**Product**

A micro DC geared motor in the 16 mm size: 6 V, 600 rpm, sold as a single drive for small wheels, locks, valves and instruments.

**Who needs it, and why**

Our web shop sells to robot builders and small device makers. They press on their own wheel and wire the motor themselves. Units come back with shafts pushed in, gears stripped by a stall, or bodies shaken apart.

**What it must do**

- Turn at 600 rpm unloaded on 6 V DC, reversing when its two connections are swapped.
- Give 0.02 N m continuously on 2.4 W, and 0.05 N m briefly.
- Turn with 0.2 kg hung on the shaft.
- Take 50 N on the shaft's tip, end-on or sideways, without damage.
- Keep its gears through a stall on the full 6 V.
- Not reset a controller on the same supply.
- Not shake apart in use.

**What it must fit**

- Clamps bored 16.2 mm, with the shaft on the body's centre line.
- Brackets with a 4.2 H8 centring hole, entered by up to 1.5 mm, and two M2 screws 9.5 mm apart. The screws may reach 4 mm behind the mounting face.
- Wheels for a 3 mm D-shaft, 2.5 mm over the flat, with hubs 6 mm deep. The shaft's tip stands 10.5 mm from the mounting face.
- Length at most 60 mm, with shaft and connections.
- Mass at most 30 g.

**Where it works**

- Indoors, among dust and carpet fluff. No splashing.

**Volume and cost**

- 200,000 a year.
- Factory cost of €3.00 or less, for a shop price near €10.
- Processes and suppliers are open.

# The design

**Where the torque comes from**

Two connections, plain 6 V and reversal by polarity point to a brushed permanent-magnet motor. A brushless one would need electronics that the €3.00 won't carry. A rotor that fits a 16 mm body is small: mine is 9.5 mm across and 14 mm long. It gives about 1.5 mN m at rated current, and the shaft needs 20, so the gearbox must reduce by well over 13 after losses.

I could lengthen the motor and halve the reduction. Another 14 mm of core would bring the unit to about 66 mm, over the 60 allowed. So I keep the short motor and reduce by about 20.

The first rival for the gearbox is a two-stage planetary. It shares the load well, but needs about nine toothed pieces: two suns, six planets and a ring. Plain spur gears need five, so cost decides for them.

The shaft must lie on the centre line, as the motor does, so the drive goes out to a side axle and back, which takes two meshes. With one such pair, each mesh reduces by 4.5. At 4 mm centres, about the widest that fit, the pinion's pitch diameter is then 8/5.5 = 1.45 mm, which leaves almost no rim round a 1 mm seat. I take four: 12 to 26, 11 to 27, 13 to 25 and 10 to 20 teeth, or 20.45 to 1. The rotor must turn at 600 × 20.45 = 12,270 rpm.

**Winding**

At 0.09 A unloaded and 3.2 ohms, the back-EMF is 6 − 0.29 = 5.7 V. At 12,300 rpm that asks for 4.4 mN m an ampere. Three coils of 110 turns of 0.14 mm wire, joined in delta, suit it. At 0.4 A, or 2.4 W, some 0.05 A goes into the motor's own friction: 0.35 × 4.4 = 1.54 mN m at the pinion, and 31.5 at the output without losses. The gearbox must pass 63%. Four greased meshes at an assumed 92% pass 72%.

Stalled, the winding draws 6/3.2 = 1.9 A and can put about 0.12 N m on the shaft. I size the teeth for that, not for 0.05.

**Four meshes round one centre line**

All meshes have 3.8 mm centres. The drive goes from the rotor to a gear on a fixed pin, back to a gear running free on the output shaft's rear pilot, out to a second pin, and back to the output wheel. The largest wheel on a pin reaches 6.54 mm from the centre, inside a sleeve of 7.5 mm radius.

The pins are not opposite each other. With the first at 57 degrees, an opposite one would put its pinion 0.04 mm from the lower M2 screw, which may reach 4 mm in. At 214 degrees the gap is 1.55 mm.

At stall the last mesh carries 120/2.53 = 47 N. Over 1.85 mm of shared face and module 0.25 that is already 100 MPa, before the tooth's form raises it. Acetal yields near 65 MPa, so cheap plastic gears are out. I use steel. Each double gear is metal-injection-moulded in one piece, because its pinion starts right at the wheel's face and leaves a hob no room to run out. The bores are sized after sintering. The double gears are case-hardened, and so is the output wheel except in its bore; the motor pinion is only toughened. So the shafts' knurls can bite in both.

**A shaft that customers push on**

A wheel pressed on with 50 N must not load the gears. The shaft steps from 1.38 to 0.98 mm at its rear, and this step lands on the middle plate. The contact ring is 0.71 mm², so it sees 70 MPa. The plate, 0.8 mm of rolled brass on two posts 10.5 mm apart, bends at about 120 MPa. Soft brass could yield at that, so its strip is half hard.

Sideways, 50 N at the tip acts 9 mm outside the bush's mouth, and the rear pivot sits 9 mm inside it, so the pivot takes about 50 N. At the pilot's root that is 50 × 3.4/0.258 = 660 MPa. Soft stainless steel would bend, so the shaft is hardened 420.

The 0.2 kg load and the last mesh together put about 10 N on the front bush at rated torque. Over 3 × 3.5 mm that is 1 MPa. A plain greased brass bush carries it, and a ball bearing would only add cost. The bush also stands 1.5 mm proud as the 4.18 mm pilot for the bracket.

**Frame**

Three brass plates hold the axles. The front one is 2 mm thick, for the M2 threads and the pressed-in pins, and is turned from bar. The middle and rear plates, 0.8 and 1 mm, are stamped. At 2 mm each they would add about 3 g and use up the mass margin. Two headed posts, riveted to the rear plate, and two collars set the spacing. A nickel-plated sleeve with a 0.5 mm wall keeps fluff out and grease in.

**Motor**

The can is deep-drawn from 0.5 mm steel and carries the magnets' return flux. Two ferrite arcs need only its curved sides, so the others are flat, 11.8 mm apart. One wire spring spreads the magnets while their glue sets. The core is 28 stamped sheets, locked together in the die. The rotor runs in two identical bought bushes of oil-soaked sintered bronze.

The commutator has three copper segments on a PPS hub, which stands the soldering. A ring varistor across them damps the sparks that could upset a controller. Copper-graphite brushes sit on phosphor-bronze leaves. A moulded nylon holder carries the brush gear and leads two tinned tags out through the end plate. Customers solder their own leads there, so the only wires inside are the coils' own.

Bought parts are the magnets, brushes, motor bushes, varistor, wire, epoxy powder and screws.

**Putting it together**

The motor is closed first, by staking its rim over the end plate. The pinion is then pressed on to a shoulder, with the shaft's far end on an anvil. The rear plate goes on with two M1.6 screws at 0.06 N m, which clamp with about 0.06/(0.2 × 0.0016) = 190 N each.

The gearbox is built face down on the front plate, so that every double gear drops on an axle already standing. The sleeve follows, then the motor, then two screws from the front. All four screws have a locking patch. Those two front screws open the gearbox again; the staked motor is not made to be opened.

**Check against the brief**

- 600 rpm: 601 calculated from 12,300 at the rotor; to be tested both ways round, as swapping the connections reverses a permanent-magnet motor.
- 0.02 N m on 2.4 W: met if the gearbox passes 63%; to be tested.
- 0.05 N m briefly: the winding can give about 0.12; to be tested.
- 0.2 kg hung on the shaft: to be tested for wear. The bush sees only 1 MPa, but the rear pivot bears on less than 0.5 mm of the middle plate.
- 50 N end-on: met by calculation with half-hard strip, 120 MPa in the middle plate against a yield near 350.
- 50 N sideways: to be tested. I calculate 660 MPa in the hardened shaft, before the step's sharp corner raises it. That corner must get a radius, which isn't in the model yet.
- Gears through a stall: to be tested. I estimate 525 MPa at the worst root, but 1,990 MPa on the last flanks, which is high for repeated stalls. Neither figure counts the rotor's momentum in a sudden jam: that blow must be worked out too, and the last mesh widened if its teeth can't take it.
- Controller resets: to be tested, for spark noise and for sag of the shared supply, which the varistor doesn't cure. A start draws 1.9 A, a reversal at full speed up to (6 + 5.7)/3.2 = 3.7 A. If that resets a controller, the data sheet must ask for the voltage to be ramped up, and for a stop before each reversal.
- Not shaking apart: the screws have locking patches; to be tested by vibration.
- Clamp and centre line: met, 16 mm across and coaxial.
- Bracket: met, with a 4.18 mm pilot 1.5 mm high, M2 threads 9.5 mm apart and 4 mm clear.
- Wheels: met, with a 2.98 mm shaft, 2.49 over a flat 6.3 mm long, and its tip at 10.5 mm.
- Length: met, 51.8 mm with the tags.
- Mass: about 27 g by estimate; to be weighed.
- Dust: the sleeve closes the gears in, but the shaft has no seal and the can has small vents; to be tested.
- €3.00: not costed, so not shown; quotes for 200,000 a year have to settle it. Spur gears, stamped plates, the plain bush and repeated pins and bushes serve it.

Three other weak spots remain. A stall puts 1.9² × 3.2 = 11.6 W into 1.8 g of copper, about 17 K a second, so the host must cut the current within a few seconds. Not every customer's host will, and a jammed wheel or lock could then scorch the coils and burn a hand, so before release a resettable fuse must be added in series with one tag and must trip in time on a stalled unit. That protection is missed so far: the model doesn't have the fuse. It must hold 0.4 A beside a warm motor and pass about 0.8 A for the brief 0.05 N m. Yet it must trip from cold on a stall that starts at 1.9 A and sinks to 6/(3.2 × 1.39) = 1.35 A once the coils are 100 K hotter. Such fuses trip at about twice the current that they hold, and hold less when warm. So the rating has to be found by trial on warm and on stalled units, and then a place for the fuse in one tag's line. Brush life is unknown: units must be run at rated load until the brushes' 1.2 mm of wear is used up, before any life is promised. The tags are 0.3 mm thick and stand out 3 mm, so each unit is packed in its own pocket of a moulded tray, held by the body with the tags free.

design.py (build123d, millimetres) builds the pieces and their assembly, and ends with product, the parts list, where each made piece names the folder of its shop programs. Its other words: bodies: what moves as one, the first standing still; joins: how the copies of a body hold; joints: a tree, each at 0 in the pose drawn; couples: gears, screws, belts and cables; springs: their two ends; cables: drawn only; order: each copy with the way it comes from, and how far; show: about six seconds of the product at work; stands: false if it is held, hung or bolted down; mounted: what a wall, door or bench holds; in_place: wound, tied or threaded where it sits; yearly: how many are made in a year; spec: the ratings, loads, sizes and flows of such a product; drives: what moves each axis; tools: tool points with their payload; tolerances: datums, sizes and fits that matter, by piece. Part 1 of 2:

FILE: design.py
"""16 mm spur gearmotor, 6 V, 600 rpm: a flat-sided brushed motor behind a four-stage gearbox.

Every piece but the terminal has the drive's axis as its z. Heights named *_Z count from the motor's front face toward
the shaft's tip; angles count anticlockwise from the right, seen from the front.
"""
from collections import namedtuple
from math import acos, asin, atan, cos, degrees, pi, radians, sin, sqrt, tan

from build123d import *


PLAY, RUNNING_PLAY, GEAR_PLAY = 0.05, 0.03, 0.02  # on the diameter: slip fits, the rotor's journals, the gearbox's ground pins and journals
END_PLAY, ROTOR_END_PLAY = 0.075, 0.15  # at each end of a gear or the output shaft, and of the rotor
TIGHT, PLASTIC_TIGHT = 0.03, 0.1  # press fits, on the diameter
EDGE = 0.1  # broken edges of the small pieces
LEAD_IN, GUIDE, TAPER = 0.15, 0.2, 0.25  # chamfers: pressed pieces, the mouths of holes, the ends of pins and posts

# ---- Gearbox frame
BOX_D, BOX_L = 16, 11.3
FRONT_T, FRONT_RIM, FRONT_EDGE = 2, 0.8, 0.15
MOUNT_D, MOUNT_PITCH, MOUNT_R, MOUNT_AT = 2, 0.4, 4.75, 90  # mounting face: 2 x M2, 9.5 apart, 4 mm clear behind
RECESS_D, RECESS_DEEP, RECESS_MOUTH = 2.9, 0.6, 3.3
SLEEVE_BORE, SPIGOT_D = 15, 15.02  # a push fit on the front plate
SLEEVE_L = BOX_L - FRONT_RIM
REAR_D, REAR_T = 15.25, 1  # the rear plate lies in a step of the sleeve, which backs it against a knock
MIDDLE_D, MIDDLE_T, MIDDLE_Z = 14.7, 0.8, 3.35
WINDOW_D = 3.4  # lets the first pinion through the middle plate
FRONT_Z = BOX_L - FRONT_T
POST_R, POST_AT = 5.25, 150
POST_D, STEM_D, TAIL_D, RIVET_D = 3.4, 2.5, 2, 2.7
COLLAR_SEAT_D, COLLAR_SEAT_DEEP = 3.5, 0.4  # the collars stand in the front plate until the posts come
POST_TOP_Z = FRONT_Z  # short of the seat's floor, so that the screws clamp the collars
POST_THREAD_L = 3.2
COLLAR_Z = MIDDLE_Z + MIDDLE_T
COLLAR_L = FRONT_Z + COLLAR_SEAT_DEEP - COLLAR_Z
PIN_HOLE, PIN_A_AT, PIN_B_AT, CENTRES = 1, 57, 214, 3.8
PIN_POSITION = 0.04  # the zone of each pin's hole about its plate's centre hole, which sets the meshes
PIN_D = PIN_HOLE - GEAR_PLAY
PIN_Z = 0.05
PIN_L = BOX_L - EDGE - PIN_Z
PIN_KNURL_D, PIN_KNURL_L = 1.1, 1.4  # the head that bites in the front plate
SCREW_D, SCREW_PITCH, SCREW_HOLE = 1.6, 0.35, 1.7  # M1.6, the shank
FACE_SCREW_L, MOTOR_SCREW_L = 4, 2.5  # 1.6 diameters of thread in the brass posts, right through the can's necks
HEAD_D, HEAD_H, HEAD_ROUND, CROSS_L, CROSS_W, CROSS_DEEP = 2.7, 0.6, 0.25, 1.7, 0.35, 0.8
FACE_SCREW_TURNS = (20, 45)
MOTOR_SCREW_R, MOTOR_SCREW_AT = 5, 8

# ---- Output: 3 mm D shaft, 2.5 over the flat
SHAFT_D, SHAFT_OUT, FLAT_L, OVER_FLAT, TIP_EDGE = 3, 10.5, 6.3, 2.5, 0.2
JOURNAL_D = SHAFT_D - GEAR_PLAY
SEAT_D, SEAT_KNURL_D = 2, 2.06
PILOT_HOLE, PIVOT_HOLE = 1.4, 1  # the second gear runs on the pilot, the pivot in the middle plate; the step between takes a push
PILOT_D, PIVOT_D = PILOT_HOLE - GEAR_PLAY, PIVOT_HOLE - GEAR_PLAY
BUSH_D, BUSH_OUT = 4.2, 1.5
BUSH_PILOT_D = BUSH_D - GEAR_PLAY  # what stands proud enters a bracket's 4.2 H8 hole
BUSH_FLANGE_D, BUSH_FLANGE_T, FLANGE_SEAT_D = 5, 0.3, 5.2  # sunk flush in the front plate

# ---- Gear train, 20.5 to 1: 12,300 rpm at the rotor give 600 at the shaft
STAGES = ((0.2, 12, 26), (0.2, 11, 27), (0.2, 13, 25), (0.25, 10, 20))  # module, pinion's and wheel's teeth
PRESSURE_ANGLE = 22.5
SHIFT, ADDENDUM, WORKING_DEPTH, ROOT_ROUND = 0.3, 0.9, 1.9, 0.4  # in modules; shift and addendum are the pinions'
BACKLASH, TIP_CLEARANCE = 0.03, 0.06  # of each mesh
RATIOS = [wheel / pinion for _, pinion, wheel in STAGES]
RATIO = RATIOS[0] * RATIOS[1] * RATIOS[2] * RATIOS[3]
FIRST_W, SECOND_W, THIRD_W, OUTPUT_W = 0.7, 0.8, 1.3, 1.9  # the wheels' faces widen with the torque
HUB_H, NOSE_H = 0.1, 0.15  # hubs keep the teeth's ends off the plates
SECOND_HUB_D, THIRD_HUB_D, OUTPUT_HUB_D = 2.1, 1.7, 4
WHEEL_GAP = 0.35  # between the third wheel and the output wheel; 0.2 remains when all end play is taken up
SECOND_END_PLAY = 0.1  # what the second gear keeps when the shaft is pushed in
SPACER_D, SPACER_BORE, SHORT_SPACER_L = 1.7, 1.05, 1
MOTOR_PINION_Z, MOTOR_PINION_W = 1.95, 1
FIRST_GEAR_Z, FIRST_PINION_W = REAR_T + SHORT_SPACER_L + END_PLAY, 2.6
SHOULDER_Z = FRONT_Z - END_PLAY
OUTPUT_WHEEL_Z = SHOULDER_Z - HUB_H - OUTPUT_W
THIRD_GEAR_Z = OUTPUT_WHEEL_Z - WHEEL_GAP - THIRD_W
THIRD_PINION_W = SHOULDER_Z - NOSE_H - THIRD_GEAR_Z - THIRD_W
THIRD_FOOT_H = THIRD_GEAR_Z - (COLLAR_Z + SHORT_SPACER_L + END_PLAY)
STEP_Z = COLLAR_Z + END_PLAY
SECOND_GEAR_Z = STEP_Z + HUB_H
SECOND_PINION_W = OUTPUT_WHEEL_Z - SECOND_END_PLAY - HUB_H - SECOND_GEAR_Z - SECOND_W
SHAFT_L, SEAT_L = BOX_L + SHAFT_OUT - SHOULDER_Z, SHOULDER_Z - OUTPUT_WHEEL_Z
PILOT_L, PIVOT_L = OUTPUT_WHEEL_Z - STEP_Z, MIDDLE_T - PLAY
LONG_SPACER_Z = FIRST_GEAR_Z + FIRST_W + FIRST_PINION_W + END_PLAY
LONG_SPACER_L = FRONT_Z - LONG_SPACER_Z

# ---- Motor case, size 050
CAN_D, CAN_FLATS, CAN_L, CAN_CORNER, CAN_NOSE = 15.5, 11.8, 27, 0.7, 1.2
MOUTH_L, MOUTH_RAMP, FLARE = 1.3, 0.4, 0.05  # the mouth is sized a little wider for the end plate
WALL, LEAST_CORNER = 0.5, 0.25
BOSS_D, BOSS_H, BOSS_BEND, BOSS_HOLE = 5, 1.7, 0.1, 2.4
NECK_D, NECK_H, NECK_CORE = 2, 0.35, 1.3  # extruded from the holes' own metal: 0.85 of thread
VENT_L, VENT_W, VENT_Y, VENT_Z = 1.5, 1.3, 1.2, -2  # the one on the right
STAKE_AT, STAKE_W, STAKE_DEEP = 32, 0.8, 0.3
KEY_W = 2  # notches in the rim: two seat the end plate's ears, the one in the lower flat sets the brush timing
END_PLATE_Z = -CAN_L + 2 * STAKE_DEEP + WALL  # its inner face
BEARING_D, BEARING_L = BOSS_D - 2 * WALL + TIGHT, 2
FRONT_BEARING_Z = BOSS_H - WALL - BEARING_L
REAR_BEARING_Z = END_PLATE_Z - BOSS_H

# ---- Rotor and field
AXLE_D, KNURL_D, CORE_BORE = 1.5, 1.6, 1.55
PINION_BORE, PINION_KNURL_D = 0.9, 1  # the knurl bites in the widest drilled bore too
AXLE_TOP_Z, AXLE_END_Z = MOTOR_PINION_Z + MOTOR_PINION_W, REAR_BEARING_Z - 0.2
WASHER_D, WASHER_BORE, WASHER_T = 2.9, 1.55, 0.2
POLES, ROTOR_AT, ROTOR_RPM = 3, 30, 12300
CORE_D, CORE_HUB_D, TOOTH_W, SHOE_T, SLOT_W, CORE_CORNER = 9.5, 3.2, 1.6, 0.6, 1.4, 0.2
SHEET_T, SHEETS = 0.5, 28
CORE_L = SHEET_T * SHEETS
LOCK_D, LOCK_H, LOCK_R, LOCK_TIGHT = 0.8, 0.25, 3.8, 0.02  # half-shears that lock the sheets together in the die
COAT_T = 0.1  # epoxy on the slots' walls; the insulators overhang the teeth by as much
STAR_T, TUBE_D, TUBE_L = 0.6, 2.8, 2
GATE_FLAT_X = 4.35  # a flat on one shoe of the insulator keeps the gate's vestige out of the air gap
DOG_W, DOG_L = 0.7, 0.5  # clocks the commutator to the teeth
CORE_TOP_Z = FRONT_BEARING_Z - ROTOR_END_PLAY - WASHER_T - TUBE_L - STAR_T
CORE_Z = CORE_TOP_Z - CORE_L
CORE_MID_Z = CORE_Z + CORE_L / 2
COIL_CORNER, COIL_ROUND, LEAD_STEP = 0.01, 0.4, 30
WIRE_D, TURNS = 0.14, 110  # 4.8 ohms a coil, in delta 3.2; with 42 microwebers in a tooth, 4.4 mN m an ampere
COIL_SECTION = ((1.5, 0), (1.5, 1.5), (1.7, 1.8), (2.95, 1.8), (3.6, 0.85), (3.9, 0))  # (radius, build); the wire fills 60%
COMMUTATOR_Z = CORE_Z - STAR_T - TUBE_L
COMMUTATOR_D, SEGMENT_T, SEGMENT_L, SEGMENT_EDGE = 3.6, 0.2, 4, 1.05
BARREL_D = COMMUTATOR_D - 2 * SEGMENT_T
FLANGE_D, FLANGE_T, RIB_W = 5, 0.8, 0.28
HUB_BORE_LIMITS = [-0.045, 0.02]  # the commutator's hub is tight on the knurl at both limits
COMMUTATOR_L = COMMUTATOR_Z - (REAR_BEARING_Z + BEARING_L + ROTOR_END_PLAY + WASHER_T)
TAG_W, TAG_R, TAG_BEND, TAG_AT = 0.8, 3.9, 0.2, 30  # 30 degrees off the teeth, as the brushes stand square to the magnets
TAG_Z = COMMUTATOR_Z - FLANGE_T
KNURL_Z, KNURL_TOP_Z = COMMUTATOR_Z - COMMUTATOR_L / 2, CORE_TOP_Z + TUBE_L
RING_D, RING_T = 5.2, 0.8
VARISTOR_D, VARISTOR_BORE, VARISTOR_T = 7.2, 5.4, 0.5
AIR_GAP, GLUE_GAP, MAGNET_L, MAGNET_EDGE = 0.25, 0.03, 15, 2.4
MAGNET_Z = CORE_MID_Z - MAGNET_L / 2
SPRING_WIRE, SPRING_LEG, SPRING_FREE = 0.5, 11, 6
SPRING_R = MAGNET_EDGE - SPRING_WIRE / 2 + TIGHT
SPRING_Y, SPRING_Z = CAN_FLATS / 2 - WALL - SPRING_WIRE / 2, MAGNET_Z + 1

# ---- Brush gear
FLOOR_T, FLOOR_FILLET, SKIRT_T, DRAFT, RIM_H = 0.8, 0.25, 0.8, 0.5, 2.5
SKIRT_H = MAGNET_Z - END_PLATE_Z  # the skirts push the magnets home while their glue is wet
SKIRT_X = 3.6
TERMINAL_X, TERMINAL_Y = 5, -1.3
TERMINAL_T, TERMINAL_W, TERMINAL_OUT, EYE_D = 0.3, 1.6, 3, 0.8
TERMINAL_HEAD_W, TERMINAL_HEAD_L = 2.2, 2.4
BARB_H, BARB_L = 0.15, 0.6
GLAND_W, GLAND_L, GLAND_H = 1.7, 3, 0.9
BRUSH_W, BRUSH_H, BRUSH_L = 1.2, 1.6, 1.5
TAIL_W, TAIL_H, TAIL_L = 0.9, 1, 0.8  # the brush's tail
CLAW_W, CLAW_SLIT, CLAW_BEND, CLAW_H, CLAW_BITE = 0.8, 0.1, 0.25, 0.6, 0.01  # two claws, lanced from the leaf, grip it
CLAW_X = TAIL_W / 2 - CLAW_BITE
# Leg and arm both spring. Bent 21 degrees further, the leaf has 1.8 of travel: 0.14 N on a new brush, 0.05 N after 1.2 of wear.
LEAF_T, LEAF_W, LEAF_BEND, LEAF_TIP, LEAF_FREE = 0.08, 2, 0.5, 1.3, 21
LEAF_X, LEAF_Y, LEAF_ROOT_Y = TERMINAL_X - TERMINAL_T / 2, COMMUTATOR_D / 2 + BRUSH_L, TERMINAL_Y - 0.9
WINDOW_L = 2 * (CLAW_X + CLAW_BEND + 2 * LEAF_T)
FLOOR_Z = END_PLATE_Z + FLOOR_T
BRUSH_Z = FLOOR_Z + TERMINAL_HEAD_L - EDGE - LEAF_W / 2
TERMINAL_L = FLOOR_Z + CAN_L + TERMINAL_OUT
EYE_Y = 1 - TERMINAL_L

UP = (Align.CENTER, Align.CENTER, Align.MIN)
DOWN = (Align.CENTER, Align.CENTER, Align.MAX)


def polar(r, angle):
    return r * cos(radians(angle)), r * sin(radians(angle))


def pair(r, angle):
    return [polar(r, angle), polar(r, angle + 180)]


PIN_A, PIN_B = polar(CENTRES, PIN_A_AT), polar(CENTRES, PIN_B_AT)
POSTS, MOUNTS, MOTOR_SCREWS = pair(POST_R, POST_AT), pair(MOUNT_R, MOUNT_AT), pair(MOTOR_SCREW_R, MOTOR_SCREW_AT)
TERMINALS = [(TERMINAL_X, TERMINAL_Y), (-TERMINAL_X, -TERMINAL_Y)]
LOCKS = [polar(LOCK_R, 360 * k / POLES) for k in range(POLES)]
Teeth = namedtuple("Teeth", "count module shift tip_d root_d")


def involute(angle):
    return tan(angle) - angle


def mesh(module, pinion, wheel):
    """Pinion and wheel of one stage; the wheel's shift makes up the centre distance."""
    angle = radians(PRESSURE_ANGLE)
    working = acos(module * (pinion + wheel) / 2 * cos(angle) / CENTRES)
    shifts = (involute(working) - involute(angle)) * (pinion + wheel) / (2 * tan(angle))
    pinion_tip = module * (pinion + 2 * (ADDENDUM + SHIFT))
    wheel_tip = 2 * (CENTRES + WORKING_DEPTH * module) - pinion_tip
    room = 2 * (CENTRES - TIP_CLEARANCE)
    return Teeth(pinion, module, SHIFT, pinion_tip, room - wheel_tip), Teeth(wheel, module, shifts - SHIFT, wheel_tip, room - pinion_tip)


(MOTOR_PINION, FIRST_WHEEL), (FIRST_PINION, SECOND_WHEEL), (SECOND_PINION, THIRD_WHEEL), (THIRD_PINION, OUTPUT_WHEEL) = (mesh(*stage) for stage in STAGES)


def gear_outline(teeth):
    """Involute spur teeth with rounded roots, the first one on +x."""
    angle, round_r = radians(PRESSURE_ANGLE), ROOT_ROUND * teeth.module
    pitch, tip, root = teeth.module * teeth.count / 2, teeth.tip_d / 2, teeth.root_d / 2
    base = pitch * cos(angle)
    thick = teeth.module * (pi / 2 + 2 * teeth.shift * tan(angle)) - BACKLASH / 2
    foot, run_out = sqrt((root + round_r) ** 2 - round_r ** 2), asin(round_r / (root + round_r))

    def flank(r, tooth, side, beyond=0):
        return polar(r, 360 * tooth / teeth.count + side * degrees(thick / 2 / pitch + involute(angle) - involute(acos(min(base / r, 1))) + beyond))

    radii = [base + (tip - base) * (k / 4) ** 1.5 for k in range(5)]
    with BuildSketch() as outline:
        with BuildLine():
            for k in range(teeth.count):
                RadiusArc(flank(root, k, -1, run_out), flank(foot, k, -1), round_r)
                Line(flank(foot, k, -1), flank(base, k, -1))
                Spline([flank(r, k, -1) for r in radii])
                RadiusArc(flank(tip, k, -1), flank(tip, k, 1), -tip)
                Spline([flank(r, k, 1) for r in reversed(radii)])
                Line(flank(base, k, 1), flank(foot, k, 1))
                RadiusArc(flank(foot, k, 1), flank(root, k, 1, run_out), round_r)
                RadiusArc(flank(root, k, 1, run_out), flank(root, k + 1, -1, run_out), -root)
        make_face()
    return outline.sketch


def can_outline(inset=0, corner=LEAST_CORNER):
    """The motor's flat-sided section, drawn in by inset."""
    with BuildSketch() as outline:
        Circle(CAN_D / 2 - inset)
        Rectangle(CAN_D, CAN_FLATS - 2 * inset, mode=Mode.INTERSECT)
        fillet([v for v in outline.vertices() if abs(v.Y) > 1], max(CAN_CORNER - inset, corner))
    return outline.sketch


def core_outline(lap=0, d=CORE_D):
    """Three teeth with their pole shoes; lap widens the teeth."""
    with BuildSketch() as outline:
        Circle(d / 2)
        Circle(CORE_D / 2 - SHOE_T - lap, mode=Mode.SUBTRACT)
        with PolarLocations(CORE_D / 2, POLES, 180 / POLES):
            Rectangle(CORE_D / 3, SLOT_W, mode=Mode.SUBTRACT)
        with PolarLocations(0, POLES):
            Rectangle(CORE_D / 2 - SHOE_T, TOOTH_W + 2 * lap, align=(Align.MIN, Align.CENTER))
        Circle(CORE_HUB_D / 2 + lap)
        fillet([v for v in outline.vertices() if abs(v.Y) > 0.01], CORE_CORNER - lap / 2)
    return outline.sketch


def rims(part, d, z=None):
    """The round edges of that diameter, at height z if given."""
    return [e for e in part.edges().filter_by(GeomType.CIRCLE)
            if abs(2 * e.radius - d) < 1e-3 and (z is None or abs(e.arc_center.Z - z) < 1e-3)]


def plain_ring(d, bore, length, edge=0):
    with BuildPart() as ring:
        with BuildSketch():
            Circle(d / 2)
            Circle(bore / 2, mode=Mode.SUBTRACT)
        extrude(amount=length)
        if edge:
            chamfer(ring.edges().filter_by(GeomType.CIRCLE), edge)
    return ring.part


# ---------------------------------------------------------------- Gearbox frame

def make_front_plate():
    with BuildPart() as plate:
        Cylinder(SPIGOT_D / 2, FRONT_T, align=UP)
        with Locations((0, 0, FRONT_T)):
            Cylinder(BOX_D / 2, FRONT_RIM, align=DOWN)
        Hole(BUSH_D / 2)
        Cylinder(FLANGE_SEAT_D / 2, BUSH_FLANGE_T, align=UP, mode=Mode.SUBTRACT)
        with Locations(*POSTS):
            Cylinder(COLLAR_SEAT_D / 2, COLLAR_SEAT_DEEP, align=UP, mode=Mode.SUBTRACT)
        chamfer(rims(plate, BOX_D, FRONT_T) + rims(plate, SPIGOT_D, 0) + rims(plate, BUSH_D, BUSH_FLANGE_T), FRONT_EDGE)
        chamfer(rims(plate, COLLAR_SEAT_D, 0), GUIDE)
        with Locations(Plane.XY.offset(FRONT_T)):
            with Locations(*MOUNTS):
                Hole(MOUNT_D / 2)
            with Locations(PIN_A, PIN_B):
                Hole(PIN_HOLE / 2)
            with Locations(*POSTS):
                CounterBoreHole(SCREW_HOLE / 2, RECESS_D / 2, RECESS_DEEP)
        chamfer(rims(plate, RECESS_D, FRONT_T), (RECESS_MOUTH - RECESS_D) / 2)
        chamfer(rims(plate, MOUNT_D, FRONT_T), EDGE)
    return plate.part


def make_output_bush():
    """Its bore is sized again once it is pressed in."""
    with BuildPart() as bush:
        Cylinder(BUSH_FLANGE_D / 2, BUSH_FLANGE_T, align=UP)
        Cylinder((BUSH_D + TIGHT) / 2, FRONT_T - EDGE, align=UP)
        Cylinder(BUSH_PILOT_D / 2, FRONT_T + BUSH_OUT, align=UP)
        Hole(SHAFT_D / 2)
        chamfer(rims(bush, BUSH_PILOT_D, FRONT_T + BUSH_OUT), LEAD_IN)
        chamfer(rims(bush, SHAFT_D), EDGE)
    return bush.part


def make_sleeve():
    with BuildPart() as sleeve:
        Cylinder(BOX_D / 2, SLEEVE_L, align=UP)
        Hole(SLEEVE_BORE / 2)
        Cylinder((REAR_D + PLAY) / 2, REAR_T + PLAY, align=UP, mode=Mode.SUBTRACT)
        chamfer(rims(sleeve, BOX_D), EDGE)
        chamfer(rims(sleeve, SLEEVE_BORE, SLEEVE_L), GUIDE)
        chamfer(rims(sleeve, REAR_D + PLAY, 0), LEAD_IN)
    return sleeve.part


def make_middle_plate():
    """The face round the pivot's hole is the output shaft's thrust bearing."""
    with BuildPart() as plate:
        Cylinder(MIDDLE_D / 2, MIDDLE_T, align=UP)
        with Locations(PIN_B):
            Hole(PIN_HOLE / 2)
        chamfer(rims(plate, PIN_HOLE, MIDDLE_T), LEAD_IN)
        Hole(PIVOT_HOLE / 2)
        with Locations(*POSTS):
            Hole((STEM_D + PLAY) / 2)
        chamfer(rims(plate, STEM_D + PLAY, 0), LEAD_IN)
        with Locations(PIN_A):
            Hole(WINDOW_D / 2)
    return plate.part


def make_rear_plate():
    with BuildPart() as plate:
        Cylinder(REAR_D / 2, REAR_T, align=UP)
        Hole((BOSS_D + RUNNING_PLAY) / 2)
        with Locations(*POSTS):
            Hole(TAIL_D / 2)
        chamfer(rims(plate, TAIL_D, 0), (RIVET_D - TAIL_D) / 2)
        chamfer(rims(plate, BOSS_D + RUNNING_PLAY, 0), GUIDE)
        with Locations(PIN_A, PIN_B):
            Hole(PIN_HOLE / 2)
        chamfer(rims(plate, PIN_HOLE, REAR_T), GUIDE)
        with Locations(*MOTOR_SCREWS):
            Hole(SCREW_HOLE / 2)
    return plate.part


def make_post(riveted=True):
    """Its tail is riveted flush into the rear plate's countersink."""
    tail_r, sunk = (TAIL_D - PLAY) / 2, (RIVET_D - TAIL_D) / 2
    head = pi * sunk / 3 * (RIVET_D ** 2 + RIVET_D * TAIL_D + TAIL_D ** 2) / 4
    proud = 0 if riveted else head / (pi * tail_r ** 2) - sunk
    with BuildPart() as post:
        Cylinder(POST_D / 2, MIDDLE_Z - REAR_T, align=UP)
        Cylinder(STEM_D / 2, POST_TOP_Z - REAR_T, align=UP)
        Cylinder(tail_r, REAR_T + proud, align=DOWN)
        chamfer(rims(post, STEM_D, POST_TOP_Z - REAR_T), TAPER)
        if riveted:
            with Locations((0, 0, -REAR_T)):
                Cone(RIVET_D / 2, TAIL_D / 2, sunk, align=UP)
        with Locations((0, 0, POST_TOP_Z - REAR_T)):
            Hole(SCREW_D / 2, POST_THREAD_L)
            Hole((SCREW_D - SCREW_PITCH) / 2, POST_THREAD_L + 3 * SCREW_PITCH)
    return post.part


def make_post_collar():
    return plain_ring(POST_D, STEM_D + PLAY, COLLAR_L)


def make_gear_pin():
    with BuildPart() as pin:
        Cylinder(PIN_D / 2, PIN_L, align=UP)
        with Locations((0, 0, PIN_L)):
            Cylinder(PIN_KNURL_D / 2, PIN_KNURL_L, align=DOWN)
        with Locations((0, 0, PIN_L - PIN_KNURL_L)):
            Cone(PIN_D / 2, PIN_KNURL_D / 2, GUIDE, align=DOWN)
        chamfer(rims(pin, PIN_KNURL_D, PIN_L), EDGE)
        chamfer(rims(pin, PIN_D, 0), TAPER)
    return pin.part


def make_short_spacer():
    return plain_ring(SPACER_D, SPACER_BORE, SHORT_SPACER_L)


def make_long_spacer():
    return plain_ring(SPACER_D, SPACER_BORE, LONG_SPACER_L)


def make_screw(length):
    """Precision pan head screw with a cross recess."""
    with BuildPart() as screw:
        Cylinder(HEAD_D / 2, HEAD_H, align=UP)
        fillet(rims(screw, HEAD_D, HEAD_H), HEAD_ROUND)
        Cylinder(SCREW_D / 2, length, align=DOWN)
        chamfer(rims(screw, SCREW_D, -length), SCREW_PITCH / 2)
        for plane in (Plane.XZ, Plane.YZ):
            with BuildSketch(plane):
                Polygon((-CROSS_L / 2, HEAD_H), (-CROSS_W, HEAD_H - CROSS_DEEP), (CROSS_W, HEAD_H - CROSS_DEEP), (CROSS_L / 2, HEAD_H), align=None)
            extrude(amount=CROSS_W / 2, both=True, mode=Mode.SUBTRACT)
        with Locations((0, 0, HEAD_H)):
            Cone(CROSS_W / 2, CROSS_L / 4, CROSS_DEEP, align=DOWN, mode=Mode.SUBTRACT)
    return screw.part


def make_face_screw():
    return make_screw(FACE_SCREW_L)


def make_motor_screw():
    return make_screw(MOTOR_SCREW_L)


# ---------------------------------------------------------------- Gears and output

def spur_gear(bore, *levels, hub_d=0, foot=0, nose=0, lead_in=GUIDE):
    """Levels are (teeth, width), from z = 0 up; the hub stands out by foot below them and by nose above."""
    outlines = [gear_outline(teeth) for teeth, _ in levels]
    with BuildPart() as gear:
        top = 0
        for outline, (_, width) in zip(outlines, levels):
            extrude(outline.moved(Pos(0, 0, top)), amount=width)
            top += width
        if hub_d:
            with Locations((0, 0, -foot)):
                Cylinder(hub_d / 2, foot + top + nose, align=UP)
        Hole(bore / 2)
        chamfer(rims(gear, bore, -foot), EDGE)
        chamfer(rims(gear, bore, top + nose), lead_in)
    return gear.part


def make_motor_pinion(bore=PINION_BORE):
    return spur_gear(bore, (MOTOR_PINION, MOTOR_PINION_W), lead_in=EDGE)


def make_first_gear(bore=PIN_HOLE):
    return spur_gear(bore, (FIRST_WHEEL, FIRST_W), (FIRST_PINION, FIRST_PINION_W), lead_in=LEAD_IN)


def make_second_gear(bore=PILOT_HOLE):
    return spur_gear(bore, (SECOND_WHEEL, SECOND_W), (SECOND_PINION, SECOND_PINION_W), hub_d=SECOND_HUB_D, foot=HUB_H, nose=HUB_H)


def make_third_gear(bore=PIN_HOLE):
    return spur_gear(bore, (THIRD_WHEEL, THIRD_W), (THIRD_PINION, THIRD_PINION_W), hub_d=THIRD_HUB_D, foot=THIRD_FOOT_H, nose=NOSE_H, lead_in=LEAD_IN)


def make_output_wheel(bore=SEAT_D):
    return spur_gear(bore, (OUTPUT_WHEEL, OUTPUT_W), hub_d=OUTPUT_HUB_D, nose=HUB_H)


def make_output_shaft():
    with BuildPart() as shaft:
        Cylinder(JOURNAL_D / 2, SHAFT_L, align=UP)
        chamfer(rims(shaft, JOURNAL_D, SHAFT_L), TIP_EDGE)
        Cylinder(SEAT_KNURL_D / 2, SEAT_L, align=DOWN)  # the wheel's knurled seat, the pilot and the pivot
        Cylinder(PILOT_D / 2, SEAT_L + PILOT_L, align=DOWN)
        Cylinder(PIVOT_D / 2, SEAT_L + PILOT_L + PIVOT_L, align=DOWN)
        chamfer(rims(shaft, SEAT_KNURL_D, -SEAT_L), EDGE)
        chamfer(rims(shaft, PIVOT_D, -SEAT_L - PILOT_L - PIVOT_L), GUIDE)
        with Locations((0, SHAFT_D / 2 - OVER_FLAT, SHAFT_L)):
            Box(SHAFT_D, SHAFT_D, FLAT_L, align=(Align.CENTER, Align.MAX, Align.MAX), mode=Mode.SUBTRACT)
    return shaft.part


# ---------------------------------------------------------------- Motor case and field

def can_form(inset, length=CAN_L):
    """The can's outside (inset 0) or its room (inset WALL), with the bearing boss and the widened mouth."""
    mouth, throat = can_outline(inset - FLARE, EDGE), can_outline(inset + FLARE, EDGE)
    with BuildPart() as form:
        with BuildSketch(Plane.XY.offset(-length)):
            Circle(CAN_D / 2 - inset)
            Rectangle(CAN_D, CAN_FLATS - 2 * inset, mode=Mode.INTERSECT)
        extrude(amount=length - inset)
        fillet(form.edges().group_by(Axis.Z)[-1], CAN_NOSE - inset)
        creases = [e for e in form.edges() if -length + EDGE < e.center().Z < -inset - EDGE and min(abs(e.center().X), abs(e.center().Y)) > 1]
        fillet(creases, CAN_CORNER - inset)
        extrude(mouth.moved(Pos(0, 0, -length)), amount=length - CAN_L + MOUTH_L)
        loft([mouth.moved(Pos(0, 0, MOUTH_L - CAN_L)), throat.moved(Pos(0, 0, MOUTH_L + 2 * MOUTH_RAMP - CAN_L))])
        with Locations((0, 0, -inset)):
            Cylinder(BOSS_D / 2 - inset, BOSS_H, align=UP)
        fillet(rims(form, BOSS_D - 2 * inset, BOSS_H - inset), BOSS_BEND + WALL - inset)
        fillet(rims(form, BOSS_D - 2 * inset, -inset), BOSS_BEND + inset)
    return form.part


def make_can(staked=True):
    outside, room = can_form(0), can_form(WALL)
    with BuildPart() as can:
        add(outside)
        add(room, mode=Mode.SUBTRACT)
        with Locations(*MOTOR_SCREWS):
            Cylinder(NECK_D / 2, WALL + NECK_H, align=DOWN)
            Hole(SCREW_D / 2, WALL + NECK_H)
        Hole(BOSS_HOLE / 2)
        for side in (1, -1):
            with BuildSketch(Plane.YZ):
                with Locations((-side * VENT_Y, VENT_Z)):
                    RectangleRounded(VENT_W, VENT_L, WALL)
            extrude(amount=side * CAN_D, mode=Mode.SUBTRACT)
        with Locations((0, -CAN_FLATS / 2, FLOOR_Z)):
            Box(KEY_W, 4 * WALL, FLOOR_Z + CAN_L, align=DOWN, mode=Mode.SUBTRACT)
        with Locations((0, 0, END_PLATE_Z)):
            Box(2 * CAN_D, KEY_W, END_PLATE_Z + CAN_L, align=DOWN, mode=Mode.SUBTRACT)
        if staked:  # at four places the rim is driven down and in, over the end plate
            for angle in (STAKE_AT, 180 - STAKE_AT, 180 + STAKE_AT, -STAKE_AT):
                with Locations(Rot(0, 0, angle) * Pos(CAN_D / 2 + FLARE - WALL, 0, -CAN_L + STAKE_DEEP)):
                    Box(4 * WALL, STAKE_W, STAKE_DEEP, align=DOWN, mode=Mode.SUBTRACT)
                    with Locations((-WALL / 4, 0, 0)):
                        Box(1.5 * WALL, STAKE_W, STAKE_DEEP, align=UP)
    return can.part


def end_plate_outline():
    section, outside = can_outline(WALL - FLARE + RUNNING_PLAY / 2), can_outline()
    with BuildSketch() as outline:
        Rectangle(CAN_D, KEY_W - PLAY)
        Rectangle(KEY_W - PLAY, CAN_FLATS, align=(Align.CENTER, Align.MAX))
        add(outside, mode=Mode.INTERSECT)
        add(section)
    return outline.sketch


def end_plate_form(inset, outline):
    """All that lies under the end plate's outer face (inset 0) or its inner face (inset WALL)."""
    with BuildPart() as form:
        extrude(outline.moved(Pos(0, 0, WALL - inset)), amount=-BOSS_D)
        with Locations((0, 0, WALL - inset)):
            Cylinder(BOSS_D / 2 - inset, BOSS_H, align=UP)
        fillet(rims(form, BOSS_D - 2 * inset, WALL + BOSS_H - inset), BOSS_BEND + WALL - inset)
        fillet(rims(form, BOSS_D - 2 * inset, WALL - inset), BOSS_BEND + inset)
    return form.part


def make_end_plate():
    outside, room = end_plate_form(0, end_plate_outline()), end_plate_form(WALL, Circle(CAN_D))
    with BuildPart() as plate:
        add(outside)
        add(room, mode=Mode.SUBTRACT)
        split(bisect_by=Plane.XY)
        Hole(BOSS_HOLE / 2)
        with BuildSketch():
            with Locations(*[(-x, y) for x, y in TERMINALS]):
                RectangleRounded(GLAND_W + 2 * PLAY, GLAND_L + 2 * PLAY, WALL + PLAY)
        extrude(amount=WALL, mode=Mode.SUBTRACT)
    return plate.part


def make_motor_bush():
    return plain_ring(BEARING_D, AXLE_D + RUNNING_PLAY, BEARING_L, LEAD_IN)


def make_magnet():
    section = can_outline(WALL + GLUE_GAP, WALL)
    with BuildPart() as magnet:
        with BuildSketch():
            add(section)
            Circle(CORE_D / 2 + AIR_GAP, mode=Mode.SUBTRACT)
            split(bisect_by=Plane.YZ.offset(MAGNET_EDGE))
        extrude(amount=MAGNET_L)
    return magnet.part


def make_magnet_spring():
    with BuildPart() as spring:
        with BuildLine(Plane.XZ):
            Line((SPRING_R, SPRING_LEG), (SPRING_R, 0))
            ThreePointArc((SPRING_R, 0), (0, -SPRING_R), (-SPRING_R, 0))
            Line((-SPRING_R, 0), (-SPRING_R, SPRING_LEG))
        with BuildSketch(Plane.XY.offset(SPRING_LEG)):
            with Locations((SPRING_R, 0)):
                Circle(SPRING_WIRE / 2)
        sweep()
    return spring.part


# ---------------------------------------------------------------- Rotor

def make_rotor_shaft():
    """The pinion's knurled seat is stepped down: it clears the front bush, leaves the pinion a thick rim and stops it on a shoulder."""
    shoulder = MOTOR_PINION_Z - AXLE_END_Z
    with BuildPart() as shaft:
        Cylinder(AXLE_D / 2, shoulder, align=UP)
        chamfer(rims(shaft, AXLE_D, 0), LEAD_IN)
        chamfer(rims(shaft, AXLE_D, shoulder), EDGE)
        with Locations((0, 0, shoulder)):
            Cylinder(PINION_KNURL_D / 2, MOTOR_PINION_W, align=UP)
        chamfer(rims(shaft, PINION_KNURL_D, shoulder + MOTOR_PINION_W), EDGE)
        with Locations((0, 0, KNURL_Z - AXLE_END_Z)):
            Cylinder(KNURL_D / 2, KNURL_TOP_Z - KNURL_Z, align=UP)  # straight knurl under commutator, insulators and core
    return shaft.part


def make_lamination():
    """Each tooth is half sheared: the peg above is pressed into the next sheet's pit."""
    outline = core_outline()
    with BuildPart() as sheet:
        extrude(outline, amount=SHEET_T)
        Hole(CORE_BORE / 2)
        with Locations(*LOCKS):
            Cylinder(LOCK_D / 2, LOCK_H, align=UP, mode=Mode.SUBTRACT)
            with Locations((0, 0, SHEET_T)):
                Cylinder((LOCK_D + LOCK_TIGHT) / 2, LOCK_H, align=UP)
    return sheet.part


def make_end_lamination():
    """Holes in place of half-shears part one stack from the next in the die."""
    outline = core_outline()
    with BuildPart() as sheet:
        extrude(outline, amount=SHEET_T)
        Hole(CORE_BORE / 2)
        with Locations(*LOCKS):
            Hole(LOCK_D / 2)
    return sheet.part


def make_core_insulator():
    """Covers an end of the core, and is keyed to it by three pegs; its tube spaces the core from its neighbours."""
    outline = core_outline(COAT_T, CORE_D - 2 * COAT_T)
    with BuildPart() as star:
        extrude(outline, amount=STAR_T)
        split(bisect_by=Plane.YZ.offset(GATE_FLAT_X), keep=Keep.BOTTOM)
        with Locations(*LOCKS):
            Cylinder((LOCK_D - PLAY) / 2, LOCK_H - PLAY, align=DOWN)
        Cylinder(TUBE_D / 2, STAR_T + TUBE_L, align=UP)
        with Locations((0, 0, STAR_T + TUBE_L)):
            Box(TUBE_D, DOG_W + PLAY, DOG_L + EDGE, align=(Align.MIN, Align.CENTER, Align.MAX), mode=Mode.SUBTRACT)
        Hole((KNURL_D - PLASTIC_TIGHT) / 2)
    return star.part


def make_slot_coat():
    """Epoxy powder, fused on the walls of the slot on -x; the stack's bore, ends and rim stay bare."""
    outline, reach = core_outline(), CORE_D / 2 - CORE_CORNER
    with BuildPart() as coat:
        with BuildSketch():
            add(outline)
            offset(amount=COAT_T)
            add(outline, mode=Mode.SUBTRACT)
            Circle(reach, mode=Mode.INTERSECT)
            Polygon((0, 0), polar(2 * CORE_D, 180 - 180 / POLES), polar(2 * CORE_D, 180 + 180 / POLES), align=None, mode=Mode.INTERSECT)
        extrude(amount=CORE_L)
    return coat.part


def make_coil():
    half = TOOTH_W / 2 + COAT_T + COIL_CORNER
    with BuildPart() as coil:
        with BuildSketch(Plane.YZ, mode=Mode.PRIVATE) as turn:
            RectangleRounded(2 * half, CORE_L + 2 * STAR_T, COIL_CORNER)
        with BuildSketch() as section:
            Polygon(*[(r, half + build) for r, build in reversed(COIL_SECTION)], align=None)
            fillet([v for v in section.vertices() if v.Y > half + WIRE_D], COIL_ROUND)
        sweep(path=turn.sketch.wire())
    return coil.part


def make_commutator_hub():
    with BuildPart() as hub:
        Cylinder(FLANGE_D / 2, FLANGE_T, align=UP)
        Cylinder(BARREL_D / 2, COMMUTATOR_L, align=UP)
        with BuildSketch():  # ribs that part the segments and take the retaining ring
            with PolarLocations(0, POLES, 180 / POLES):
                Rectangle(COMMUTATOR_D, RIB_W, align=(Align.MIN, Align.CENTER))
            Circle(COMMUTATOR_D / 2, mode=Mode.INTERSECT)
        extrude(amount=FLANGE_T + SEGMENT_T + TAG_BEND + RING_T)
        with BuildSketch():
            Rectangle(TUBE_D, DOG_W, rotation=TAG_AT, align=(Align.MIN, Align.CENTER))
            Circle(TUBE_D / 2, mode=Mode.INTERSECT)
        extrude(amount=-DOG_L)
        Hole((KNURL_D - TIGHT) / 2)
    return hub.part


def make_segment():
    """A third of the commutator's barrel, with the solder tag bent out at its foot."""
    foot = SEGMENT_T + TAG_BEND
    with BuildPart() as segment:
        with BuildSketch(Plane.XZ) as section:
            with Locations((BARREL_D / 2, 0)):
                Rectangle(TAG_R - BARREL_D / 2, SEGMENT_T, align=(Align.MIN, Align.MIN))
                Rectangle(SEGMENT_T, SEGMENT_L, align=(Align.MIN, Align.MIN))
            fillet(section.vertices().sort_by_distance((COMMUTATOR_D / 2, SEGMENT_T))[0], TAG_BEND)
            fillet(section.vertices().sort_by_distance((0, 0))[0], foot)
        revolve(axis=Axis.Z)
        split(bisect_by=Plane.YZ.offset(SEGMENT_EDGE))
        with Locations((0, (TAG_W + TAG_R) / 2), (0, -(TAG_W + TAG_R) / 2)):
            Box(2 * TAG_R, TAG_R, foot, align=UP, mode=Mode.SUBTRACT)
    return segment.part


def make_retaining_ring():
    with BuildPart() as ring:
        Cylinder(RING_D / 2, RING_T, align=UP)
        Hole((COMMUTATOR_D - TIGHT) / 2)
        chamfer(rims(ring, COMMUTATOR_D - TIGHT, RING_T), LEAD_IN)
    return ring.part


def make_varistor():
    return plain_ring(VARISTOR_D, VARISTOR_BORE, VARISTOR_T)


def make_thrust_washer():
    return plain_ring(WASHER_D, WASHER_BORE, WASHER_T)


# ---------------------------------------------------------------- Brush gear

def make_brush_holder():
    """A cup whose skirts bear on the magnets; two glands lead the terminals through the end plate."""
    outside, inside = can_outline(WALL + PLAY / 2, SKIRT_T), can_outline(WALL + SKIRT_T + PLAY, 2 * FLOOR_FILLET)
    with BuildPart() as holder:
        extrude(outside, amount=SKIRT_H, taper=DRAFT)
        extrude(inside.moved(Pos(0, 0, FLOOR_T)), amount=SKIRT_H, taper=-DRAFT, mode=Mode.SUBTRACT)
        fillet([e for e in holder.edges() if abs(e.center().Z - FLOOR_T) < 1e-3], FLOOR_FILLET)
        with BuildSketch(Plane.XZ) as gap:
            with Locations((0, RIM_H)):
                Trapezoid(2 * SKIRT_X, SKIRT_H, 90 + 2 * DRAFT, align=(Align.CENTER, Align.MIN))
            fillet(gap.vertices().group_by(Axis.Y)[0], SKIRT_T)
        extrude(amount=CAN_FLATS, both=True, mode=Mode.SUBTRACT)
        Box(KEY_W - PLAY, CAN_FLATS / 2, FLOOR_T, align=(Align.CENTER, Align.MAX, Align.MIN))
        Hole(BEARING_D / 2 + EDGE)
        with BuildSketch():
            with Locations(*TERMINALS):
                RectangleRounded(GLAND_W, GLAND_L, WALL)
        extrude(amount=-GLAND_H)
        with Locations(*[(x, y, FLOOR_T) for x, y in TERMINALS]):
            Box(TERMINAL_T, TERMINAL_W - PLAY, FLOOR_T + GLAND_H, align=DOWN, mode=Mode.SUBTRACT)
    return holder.part


def make_terminal():
    """Its head bears on the holder's floor, its barbs catch behind the gland, and the blade ends in a solder eye."""
    with BuildPart() as terminal:
        with BuildSketch() as flat:
            Rectangle(TERMINAL_HEAD_W, TERMINAL_HEAD_L, align=(Align.CENTER, Align.MIN))
            Rectangle(TERMINAL_W, TERMINAL_L, align=(Align.CENTER, Align.MAX))
            fillet(flat.vertices().group_by(Axis.Y)[0], 2 * TERMINAL_T)
            fillet(flat.vertices().group_by(Axis.Y)[-1], TERMINAL_T)
            with Locations((0, -FLOOR_T - GLAND_H - PLAY)):
                Trapezoid(TERMINAL_W + 2 * BARB_H, BARB_L, degrees(atan(BARB_L / BARB_H)), rotation=180, align=(Align.CENTER, Align.MIN))
            with Locations((0, EYE_Y)):
                Circle(EYE_D / 2, mode=Mode.SUBTRACT)
        extrude(amount=TERMINAL_T)
    return terminal.part


def make_brush_leaf():
    with BuildPart() as leaf:
        with BuildSketch() as side:
            Polygon((LEAF_X, LEAF_ROOT_Y), (LEAF_X, LEAF_Y + LEAF_T), (-LEAF_TIP, LEAF_Y + LEAF_T), (-LEAF_TIP, LEAF_Y),
                    (LEAF_X - LEAF_T, LEAF_Y), (LEAF_X - LEAF_T, LEAF_ROOT_Y), align=None)
            fillet(side.vertices().sort_by_distance((LEAF_X - LEAF_T, LEAF_Y))[0], LEAF_BEND)
            fillet(side.vertices().sort_by_distance((LEAF_X, LEAF_Y + LEAF_T))[0], LEAF_BEND + LEAF_T)
        extrude(amount=LEAF_W / 2, both=True)
        with Locations((0, LEAF_Y, 0)):
            Box(WINDOW_L, 4 * LEAF_T, CLAW_W + 2 * CLAW_SLIT, mode=Mode.SUBTRACT)
        with BuildSketch() as claws:
            with Locations((CLAW_X, LEAF_Y)):
                Rectangle(WINDOW_L / 2 - CLAW_X, LEAF_T, align=(Align.MIN, Align.MIN))
                Rectangle(LEAF_T, CLAW_H, align=(Align.MIN, Align.MIN))
            fillet(claws.vertices().sort_by_distance((CLAW_X + LEAF_T, LEAF_Y + LEAF_T))[0], CLAW_BEND)
            fillet(claws.vertices().sort_by_distance((CLAW_X, LEAF_Y))[0], CLAW_BEND + LEAF_T)
            mirror(about=Plane.YZ)
        extrude(amount=CLAW_W / 2, both=True)
    return leaf.part


def make_carbon_brush():
    with BuildPart() as brush:
        with BuildSketch():
            with Locations((0, LEAF_Y)):
                Rectangle(BRUSH_W, LEAF_Y, align=(Align.CENTER, Align.MAX))
            Circle(COMMUTATOR_D / 2, mode=Mode.SUBTRACT)
        extrude(amount=BRUSH_H / 2, both=True)
        with Locations((0, LEAF_Y, 0)):
            Box(TAIL_W, 2 * TAIL_L, TAIL_H - PLAY)
        chamfer(brush.edges().group_by(Axis.Y)[-1], LEAD_IN)
    return brush.part


# ---------------------------------------------------------------- Assembly

LYING = Location((0, BOX_L, BOX_D / 2), (90, 0, 0))
FLIP = Rot(0, 180, 0)
AXIS, BACK = [0, -1, 0], [0, 1, 0]
POLE_ANGLES = [ROTOR_AT + 360 * k / POLES for k in range(POLES)]


def at(z, xy=(0, 0), turn=0):
    return LYING * Pos(*xy, z) * Rot(0, 0, turn)


def point(z, xy=(0, 0)):
    return [round(v, 3) for v in at(z, xy).position]


def meshed(turn, wheel, toward, pinion):
    """The turn of the pinion that lies in the direction toward from a wheel standing at turn."""
    return toward + 180 + 180 / pinion.count + (toward - turn) * wheel.count / pinion.count

THIRD_TURN = meshed(0, OUTPUT_WHEEL, PIN_B_AT, THIRD_PINION)
SECOND_TURN = meshed(THIRD_TURN, THIRD_WHEEL, PIN_B_AT + 180, SECOND_PINION)
FIRST_TURN = meshed(SECOND_TURN, SECOND_WHEEL, PIN_A_AT, FIRST_PINION)
PINION_TURN = meshed(FIRST_TURN, FIRST_WHEEL, PIN_A_AT + 180, MOTOR_PINION)

if __name__ == "__main__":
    post, collar, pin, short_spacer = make_post(), make_post_collar(), make_gear_pin(), make_short_spacer()
    face_screw, motor_screw = make_face_screw(), make_motor_screw()
    motor_bush, magnet, washer = make_motor_bush(), make_magnet(), make_thrust_washer()
    lamination, insulator, coil, segment = make_lamination(), make_core_insulator(), make_coil(), make_segment()
    slot_coat, terminal, leaf, brush = make_slot_coat(), make_terminal(), make_brush_leaf(), make_carbon_brush()
    assembly = Compound(children=[
        at(FRONT_Z) * make_front_plate(),  # Front plate-1
        at(FRONT_Z) * make_output_bush(),  # Output bush-1
        at(0) * make_sleeve(),  # Sleeve-1
        at(MIDDLE_Z) * make_middle_plate(),  # Middle plate-1
        at(0) * make_rear_plate(),  # Rear plate-1
        *[at(REAR_T, xy) * post for xy in POSTS],  # Post
        *[at(COLLAR_Z, xy) * collar for xy in POSTS],  # Post collar
        *[at(PIN_Z, xy) * pin for xy in (PIN_A, PIN_B)],  # Gear pin
        at(REAR_T, PIN_A) * short_spacer,  # Short spacer-1
        at(COLLAR_Z, PIN_B) * short_spacer,  # Short spacer-2
        at(LONG_SPACER_Z, PIN_A) * make_long_spacer(),  # Long spacer-1
        *[at(BOX_L - RECESS_DEEP, xy, turn) * face_screw for xy, turn in zip(POSTS, FACE_SCREW_TURNS)],  # Face screw
        *[at(REAR_T, xy) * motor_screw for xy in MOTOR_SCREWS],  # Motor screw
        at(MOTOR_PINION_Z, turn=PINION_TURN) * make_motor_pinion(),  # Motor pinion-1
        at(FIRST_GEAR_Z, PIN_A, FIRST_TURN) * make_first_gear(),  # First gear-1
        at(SECOND_GEAR_Z, turn=SECOND_TURN) * make_second_gear(),  # Second gear-1
        at(THIRD_GEAR_Z, PIN_B, THIRD_TURN) * make_third_gear(),  # Third gear-1
        at(OUTPUT_WHEEL_Z) * make_output_wheel(),  # Output wheel-1
        at(SHOULDER_Z) * make_output_shaft(),  # Output shaft-1
        at(0) * make_can(),  # Can-1
        at(END_PLATE_Z) * FLIP * make_end_plate(),  # End plate-1
        *[at(z) * motor_bush for z in (FRONT_BEARING_Z, REAR_BEARING_Z)],  # Motor bush
        *[at(MAGNET_Z, turn=turn) * magnet for turn in (0, 180)],  # Magnet
        at(SPRING_Z, (0, SPRING_Y)) * make_magnet_spring(),  # Magnet spring-1
        at(AXLE_END_Z) * make_rotor_shaft(),  # Rotor shaft-1
        *[at(CORE_Z + k * SHEET_T, turn=ROTOR_AT) * lamination for k in range(SHEETS - 1)],  # Lamination
        at(CORE_TOP_Z - SHEET_T, turn=ROTOR_AT) * make_end_lamination(),  # End lamination-1
        at(CORE_TOP_Z, turn=ROTOR_AT) * insulator,  # Core insulator-1
        at(CORE_Z, turn=ROTOR_AT + 180) * FLIP * insulator,  # Core insulator-2
        *[at(CORE_Z, turn=turn) * slot_coat for turn in POLE_ANGLES],  # Slot coat
        *[at(CORE_MID_Z, turn=turn) * coil for turn in POLE_ANGLES],  # Coil
        at(COMMUTATOR_Z, turn=ROTOR_AT + TAG_AT + 180) * FLIP * make_commutator_hub(),  # Commutator hub-1
        *[at(TAG_Z, turn=turn + TAG_AT + 180) * FLIP * segment for turn in POLE_ANGLES],  # Segment
        at(TAG_Z - SEGMENT_T - TAG_BEND - RING_T) * make_retaining_ring(),  # Retaining ring-1
        at(TAG_Z - SEGMENT_T - VARISTOR_T) * make_varistor(),  # Varistor-1
        *[at(z) * washer for z in (CORE_TOP_Z + STAR_T + TUBE_L, COMMUTATOR_Z - COMMUTATOR_L - WASHER_T)],  # Thrust washer
        at(END_PLATE_Z) * make_brush_holder(),  # Brush holder-1
        *[at(FLOOR_Z, turn=turn) * Pos(LEAF_X, TERMINAL_Y) * Plane.YZ.location * terminal for turn in (0, 180)],  # Terminal
        *[at(BRUSH_Z, turn=turn) * leaf for turn in (0, 180)],  # Brush leaf
        *[at(BRUSH_Z, turn=turn) * brush for turn in (0, 180)],  # Carbon brush
    ])


def made(name, material, finish, **more):
    return {name: {"folder": name.lower().replace(" ", "_"), "material": material, "finish": finish, **more}}


def copies(name, count):
    return [f"{name}-{k + 1}" for k in range(count)]


def tapped(d, pitch, xy, top, bottom):
    return {"male": False, "d": d, "pitch": pitch, "from": [*xy, top], "to": [*xy, bottom]}


def pin_holes(thickness, *pins):
    """A plate's pin holes, held to its back face and its centre hole."""
    return {"datums": [[CENTRES, 0, 0], [0, 0, thickness / 2]], "features": [{"at": [*xy, thickness / 2], "position": PIN_POSITION} for xy in pins]}


def locking_screw(length, grams):
    return {"bought": f"precision pan head screw M{SCREW_D} x {length}, cross recess, with a locking patch", "material": "steel", "finish": "nickel",
            "grams": grams, "threads": [{"male": True, "d": SCREW_D, "pitch": SCREW_PITCH, "from": [0, 0, 0], "to": [0, 0, -length]}]}


def put(*names, way=AXIS, travel=15):
    return {"put": list(names), "from": way, "travel": travel}


def hinge(name, moves, xy=(0, 0)):
    return {"name": name, "type": "hinge", "on": "case", "moves": moves, "at": point(MIDDLE_Z, xy), "axis": AXIS}


def coil_lead(angle, tag):
    """An end of the winding at angle, led round the commutator's flange to the tag that lies so far further on."""
    between = [point(COMMUTATOR_Z - WIRE_D, polar(FLANGE_D / 2 + 4 * WIRE_D, angle + turn)) for turn in range(LEAD_STEP, int(tag) - LEAD_STEP + 1, LEAD_STEP)]
    start = point(CORE_Z - STAR_T - max(build for _, build in COIL_SECTION), polar(FLANGE_D / 2 + 2 * WIRE_D, angle))
    end = point(TAG_Z + WIRE_D / 2, polar(TAG_R - 2 * WIRE_D, angle + tag))
    return {"d": WIRE_D, "finish": "copper", "through": [["rotor", place] for place in (start, *between, end)]}


LAMINATIONS = [*copies("Lamination", SHEETS - 1), "End lamination-1"]
SLOT_COATS, COILS, SEGMENTS = copies("Slot coat", POLES), copies("Coil", POLES), copies("Segment", POLES)
# The gears are case-hardened, the output wheel but for its bore; the motor pinion is only toughened. So both knurls cut in.
GEAR_STEEL, TOUGH_STEEL = "case-hardening steel 16MnCr5", "alloy steel 42CrMo4"
NYLON = "PA6"
COMMUTATOR_RESIN = "PPS-GF40"  # keeps its shape to 260 C; it and the phenolic ring bear the soldering

product = {
    "name": "16 mm spur gearmotor, 6 V, 600 rpm",
    "yearly": 200000,
    "pieces": {
        **made("Front plate", "brass C360", "brass", threads=[tapped(MOUNT_D, MOUNT_PITCH, xy, FRONT_T, 0) for xy in MOUNTS]),
        **made("Output bush", "brass C360", "brass"),
        **made("Sleeve", "brass C260", "nickel"),
        **made("Middle plate", "brass C260", "brass"),
        **made("Rear plate", "brass C260", "brass"),
        **made("Post", "brass C260", "brass", set=True),
        **made("Post collar", "brass C260", "brass"),
        **made("Gear pin", "stainless steel 420", "steel"),
        **made("Short spacer", "brass C360", "brass"),
        **made("Long spacer", "brass C360", "brass"),
        **made("Motor pinion", TOUGH_STEEL, "steel"),
        **made("First gear", GEAR_STEEL, "steel"),
        **made("Second gear", GEAR_STEEL, "steel"),
        **made("Third gear", GEAR_STEEL, "steel"),
        **made("Output wheel", GEAR_STEEL, "steel"),
        **made("Output shaft", "stainless steel 420", "stainless steel"),
        **made("Can", "steel DC01", "zinc steel", set=True),
        **made("End plate", "steel DC01", "zinc steel"),
        **made("Magnet spring", "stainless spring steel 301", "stainless steel", flexible=True),
        **made("Rotor shaft", "stainless steel 420", "steel"),
        **made("Lamination", "electrical steel M400-50A", "steel"),
        **made("End lamination", "electrical steel M400-50A", "steel"),
        **made("Core insulator", NYLON, "green plastic"),
        **made("Commutator hub", COMMUTATOR_RESIN, "beige plastic"),
        **made("Segment", "copper", "copper"),
        **made("Retaining ring", "phenolic laminate", "brown plastic"),
        **made("Thrust washer", "PET", "black plastic"),
        **made("Brush holder", NYLON, "white plastic"),
        **made("Terminal", "brass C260", "tin"),  # the blade is tinned, the head bare for the weld
        **made("Brush leaf", "phosphor bronze", "bronze", flexible=True),
        "Face screw": locking_screw(FACE_SCREW_L, 0.08),
        "Motor screw": locking_screw(MOTOR_SCREW_L, 0.06),
        "Motor bush": {"bought": "sintered bronze bush 1.5 x 4 x 2", "material": "sintered bronze, oil-soaked", "finish": "bronze", "grams": 0.14},
        "Magnet": {"bought": "ferrite arc magnet for a 050 motor, 14.4 x 10 x 15", "material": "ferrite", "finish": "dark grey ceramic", "grams": 1.9},
        "Coil": {"bought": f"enamelled copper wire {WIRE_D}, {TURNS} turns", "material": "copper", "finish": "copper", "grams": 0.6},
        "Slot coat": {"bought": f"insulating epoxy resin powder, fused on {COAT_T} thick", "material": "resin", "finish": "green plastic", "grams": 0.03},
        "Varistor": {"bought": f"ring varistor {VARISTOR_D} x {VARISTOR_BORE} x {VARISTOR_T}, three electrodes, 10 V",
                     "material": "ceramic", "finish": "grey ceramic", "grams": 0.05},
        "Carbon brush": {"bought": "copper-graphite motor brush 1.2 x 1.6 x 2.3", "material": "copper graphite", "finish": "black graphite", "grams": 0.02},
    },
    "tolerances": {
        "Front plate": pin_holes(FRONT_T, PIN_A, PIN_B),
        "Middle plate": pin_holes(MIDDLE_T, PIN_B),
        "Rear plate": pin_holes(REAR_T, PIN_A, PIN_B),
        "Commutator hub": {"features": [{"at": [0, 0, FLANGE_T], "size": HUB_BORE_LIMITS}]},
    },
    "bodies": {
        "case": ["Front plate-1"],
        "output": ["Output shaft-1", "Output wheel-1"],
        "third gear": ["Third gear-1"],
        "second gear": ["Second gear-1"],
        "first gear": ["First gear-1"],
        "rotor": ["Rotor shaft-1", "Motor pinion-1", *LAMINATIONS, *copies("Core insulator", 2), *SLOT_COATS, *COILS, "Commutator hub-1", *SEGMENTS,
                  "Retaining ring-1", "Varistor-1", *copies("Thrust washer", 2)],  # the washers are free on the shaft
    },
    "joins": [
        *[[name, "Front plate-1", "press"] for name in ("Output bush-1", "Sleeve-1")],
        *[[name, "Rear plate-1", "stake"] for name in copies("Post", 2)],
        *[[name, "Front plate-1", "press"] for name in copies("Gear pin", 2)],
        ["Output wheel-1", "Output shaft-1", "press"],
        *[[name, "Rotor shaft-1", "press"] for name in ("Motor pinion-1", *LAMINATIONS, *copies("Core insulator", 2), "Commutator hub-1")],
        *[[sheet, following, "press"] for sheet, following in zip(LAMINATIONS, LAMINATIONS[1:])],
        *[[name, "Core insulator-1", "tie"] for name in COILS],
        *[[name, "Lamination-1", "glue"] for name in SLOT_COATS],
        ["Retaining ring-1", "Commutator hub-1", "press"],  # over the segments and the ribs between them
        *[[name, other, "glue"] for name in SEGMENTS for other in ("Commutator hub-1", "Retaining ring-1")],  # heat-cured epoxy, along the whole bar
        *[["Varistor-1", name, "solder"] for name in SEGMENTS],
        ["Motor bush-1", "Can-1", "press"],
        ["Motor bush-2", "End plate-1", "press"],
        *[[name, "Can-1", "glue"] for name in copies("Magnet", 2)],
        ["Can-1", "End plate-1", "stake"],
        *[[f"Terminal-{k}", "Brush holder-1", "press"] for k in (1, 2)],  # and barbed
        *[[f"Brush leaf-{k}", f"Terminal-{k}", "weld"] for k in (1, 2)],  # resistance spot welds
        *[[f"Carbon brush-{k}", f"Brush leaf-{k}", "glue"] for k in (1, 2)],  # silver-filled epoxy on the shoulders and between the claws
    ],
    "joints": [
        hinge("output", "output"),
        hinge("third gear", "third gear", PIN_B),
        hinge("second gear", "second gear"),
        hinge("first gear", "first gear", PIN_A),
        hinge("rotor", "rotor"),
    ],
    "couples": [
        {"follows": "third gear", "drive": "output", "ratio": -RATIOS[3], "between": ["Third gear-1", "Output wheel-1"]},
        {"follows": "second gear", "drive": "third gear", "ratio": -RATIOS[2], "between": ["Second gear-1", "Third gear-1"]},
        {"follows": "first gear", "drive": "second gear", "ratio": -RATIOS[1], "between": ["First gear-1", "Second gear-1"]},
        {"follows": "rotor", "drive": "first gear", "ratio": -RATIOS[0], "between": ["Motor pinion-1", "First gear-1"]},
    ],
    "springs": [{"copy": "Magnet spring-1", "from": ["case", point(SPRING_Z + SPRING_LEG, (SPRING_R, SPRING_Y))],
                 "to": ["case", point(SPRING_Z + SPRING_LEG, (-SPRING_R, SPRING_Y))]}],
    "drives": [{"joint": "output", "by": ["Magnet-1", "Coil-1"], "rated": 0.02, "peak": 0.05, "speed": round(6 * ROTOR_RPM / RATIO), "brake": False}],
    "tools": [{"on": "Output shaft-1", "at": point(BOX_L + SHAFT_OUT - FLAT_L / 2), "payload_kg": 0.2}],
    # One rail: 6 V DC from the host's H-bridge, on the two terminals; 0.09 A idle, 0.4 A rated, 1.9 A stalled.
    # Terminal, leaf, brush, segment, coils in delta, and back by the other brush; the varistor bridges the segments.
    # Speed control, current limit and the stop circuit are the host's; a stall of more than a few seconds overheats the coils.
    # The six wires are the coils' ends, each soldered to a segment's tag.
    "cables": [coil_lead(angle, tag) for angle in POLE_ANGLES for tag in (TAG_AT, TAG_AT + 360 / POLES)],
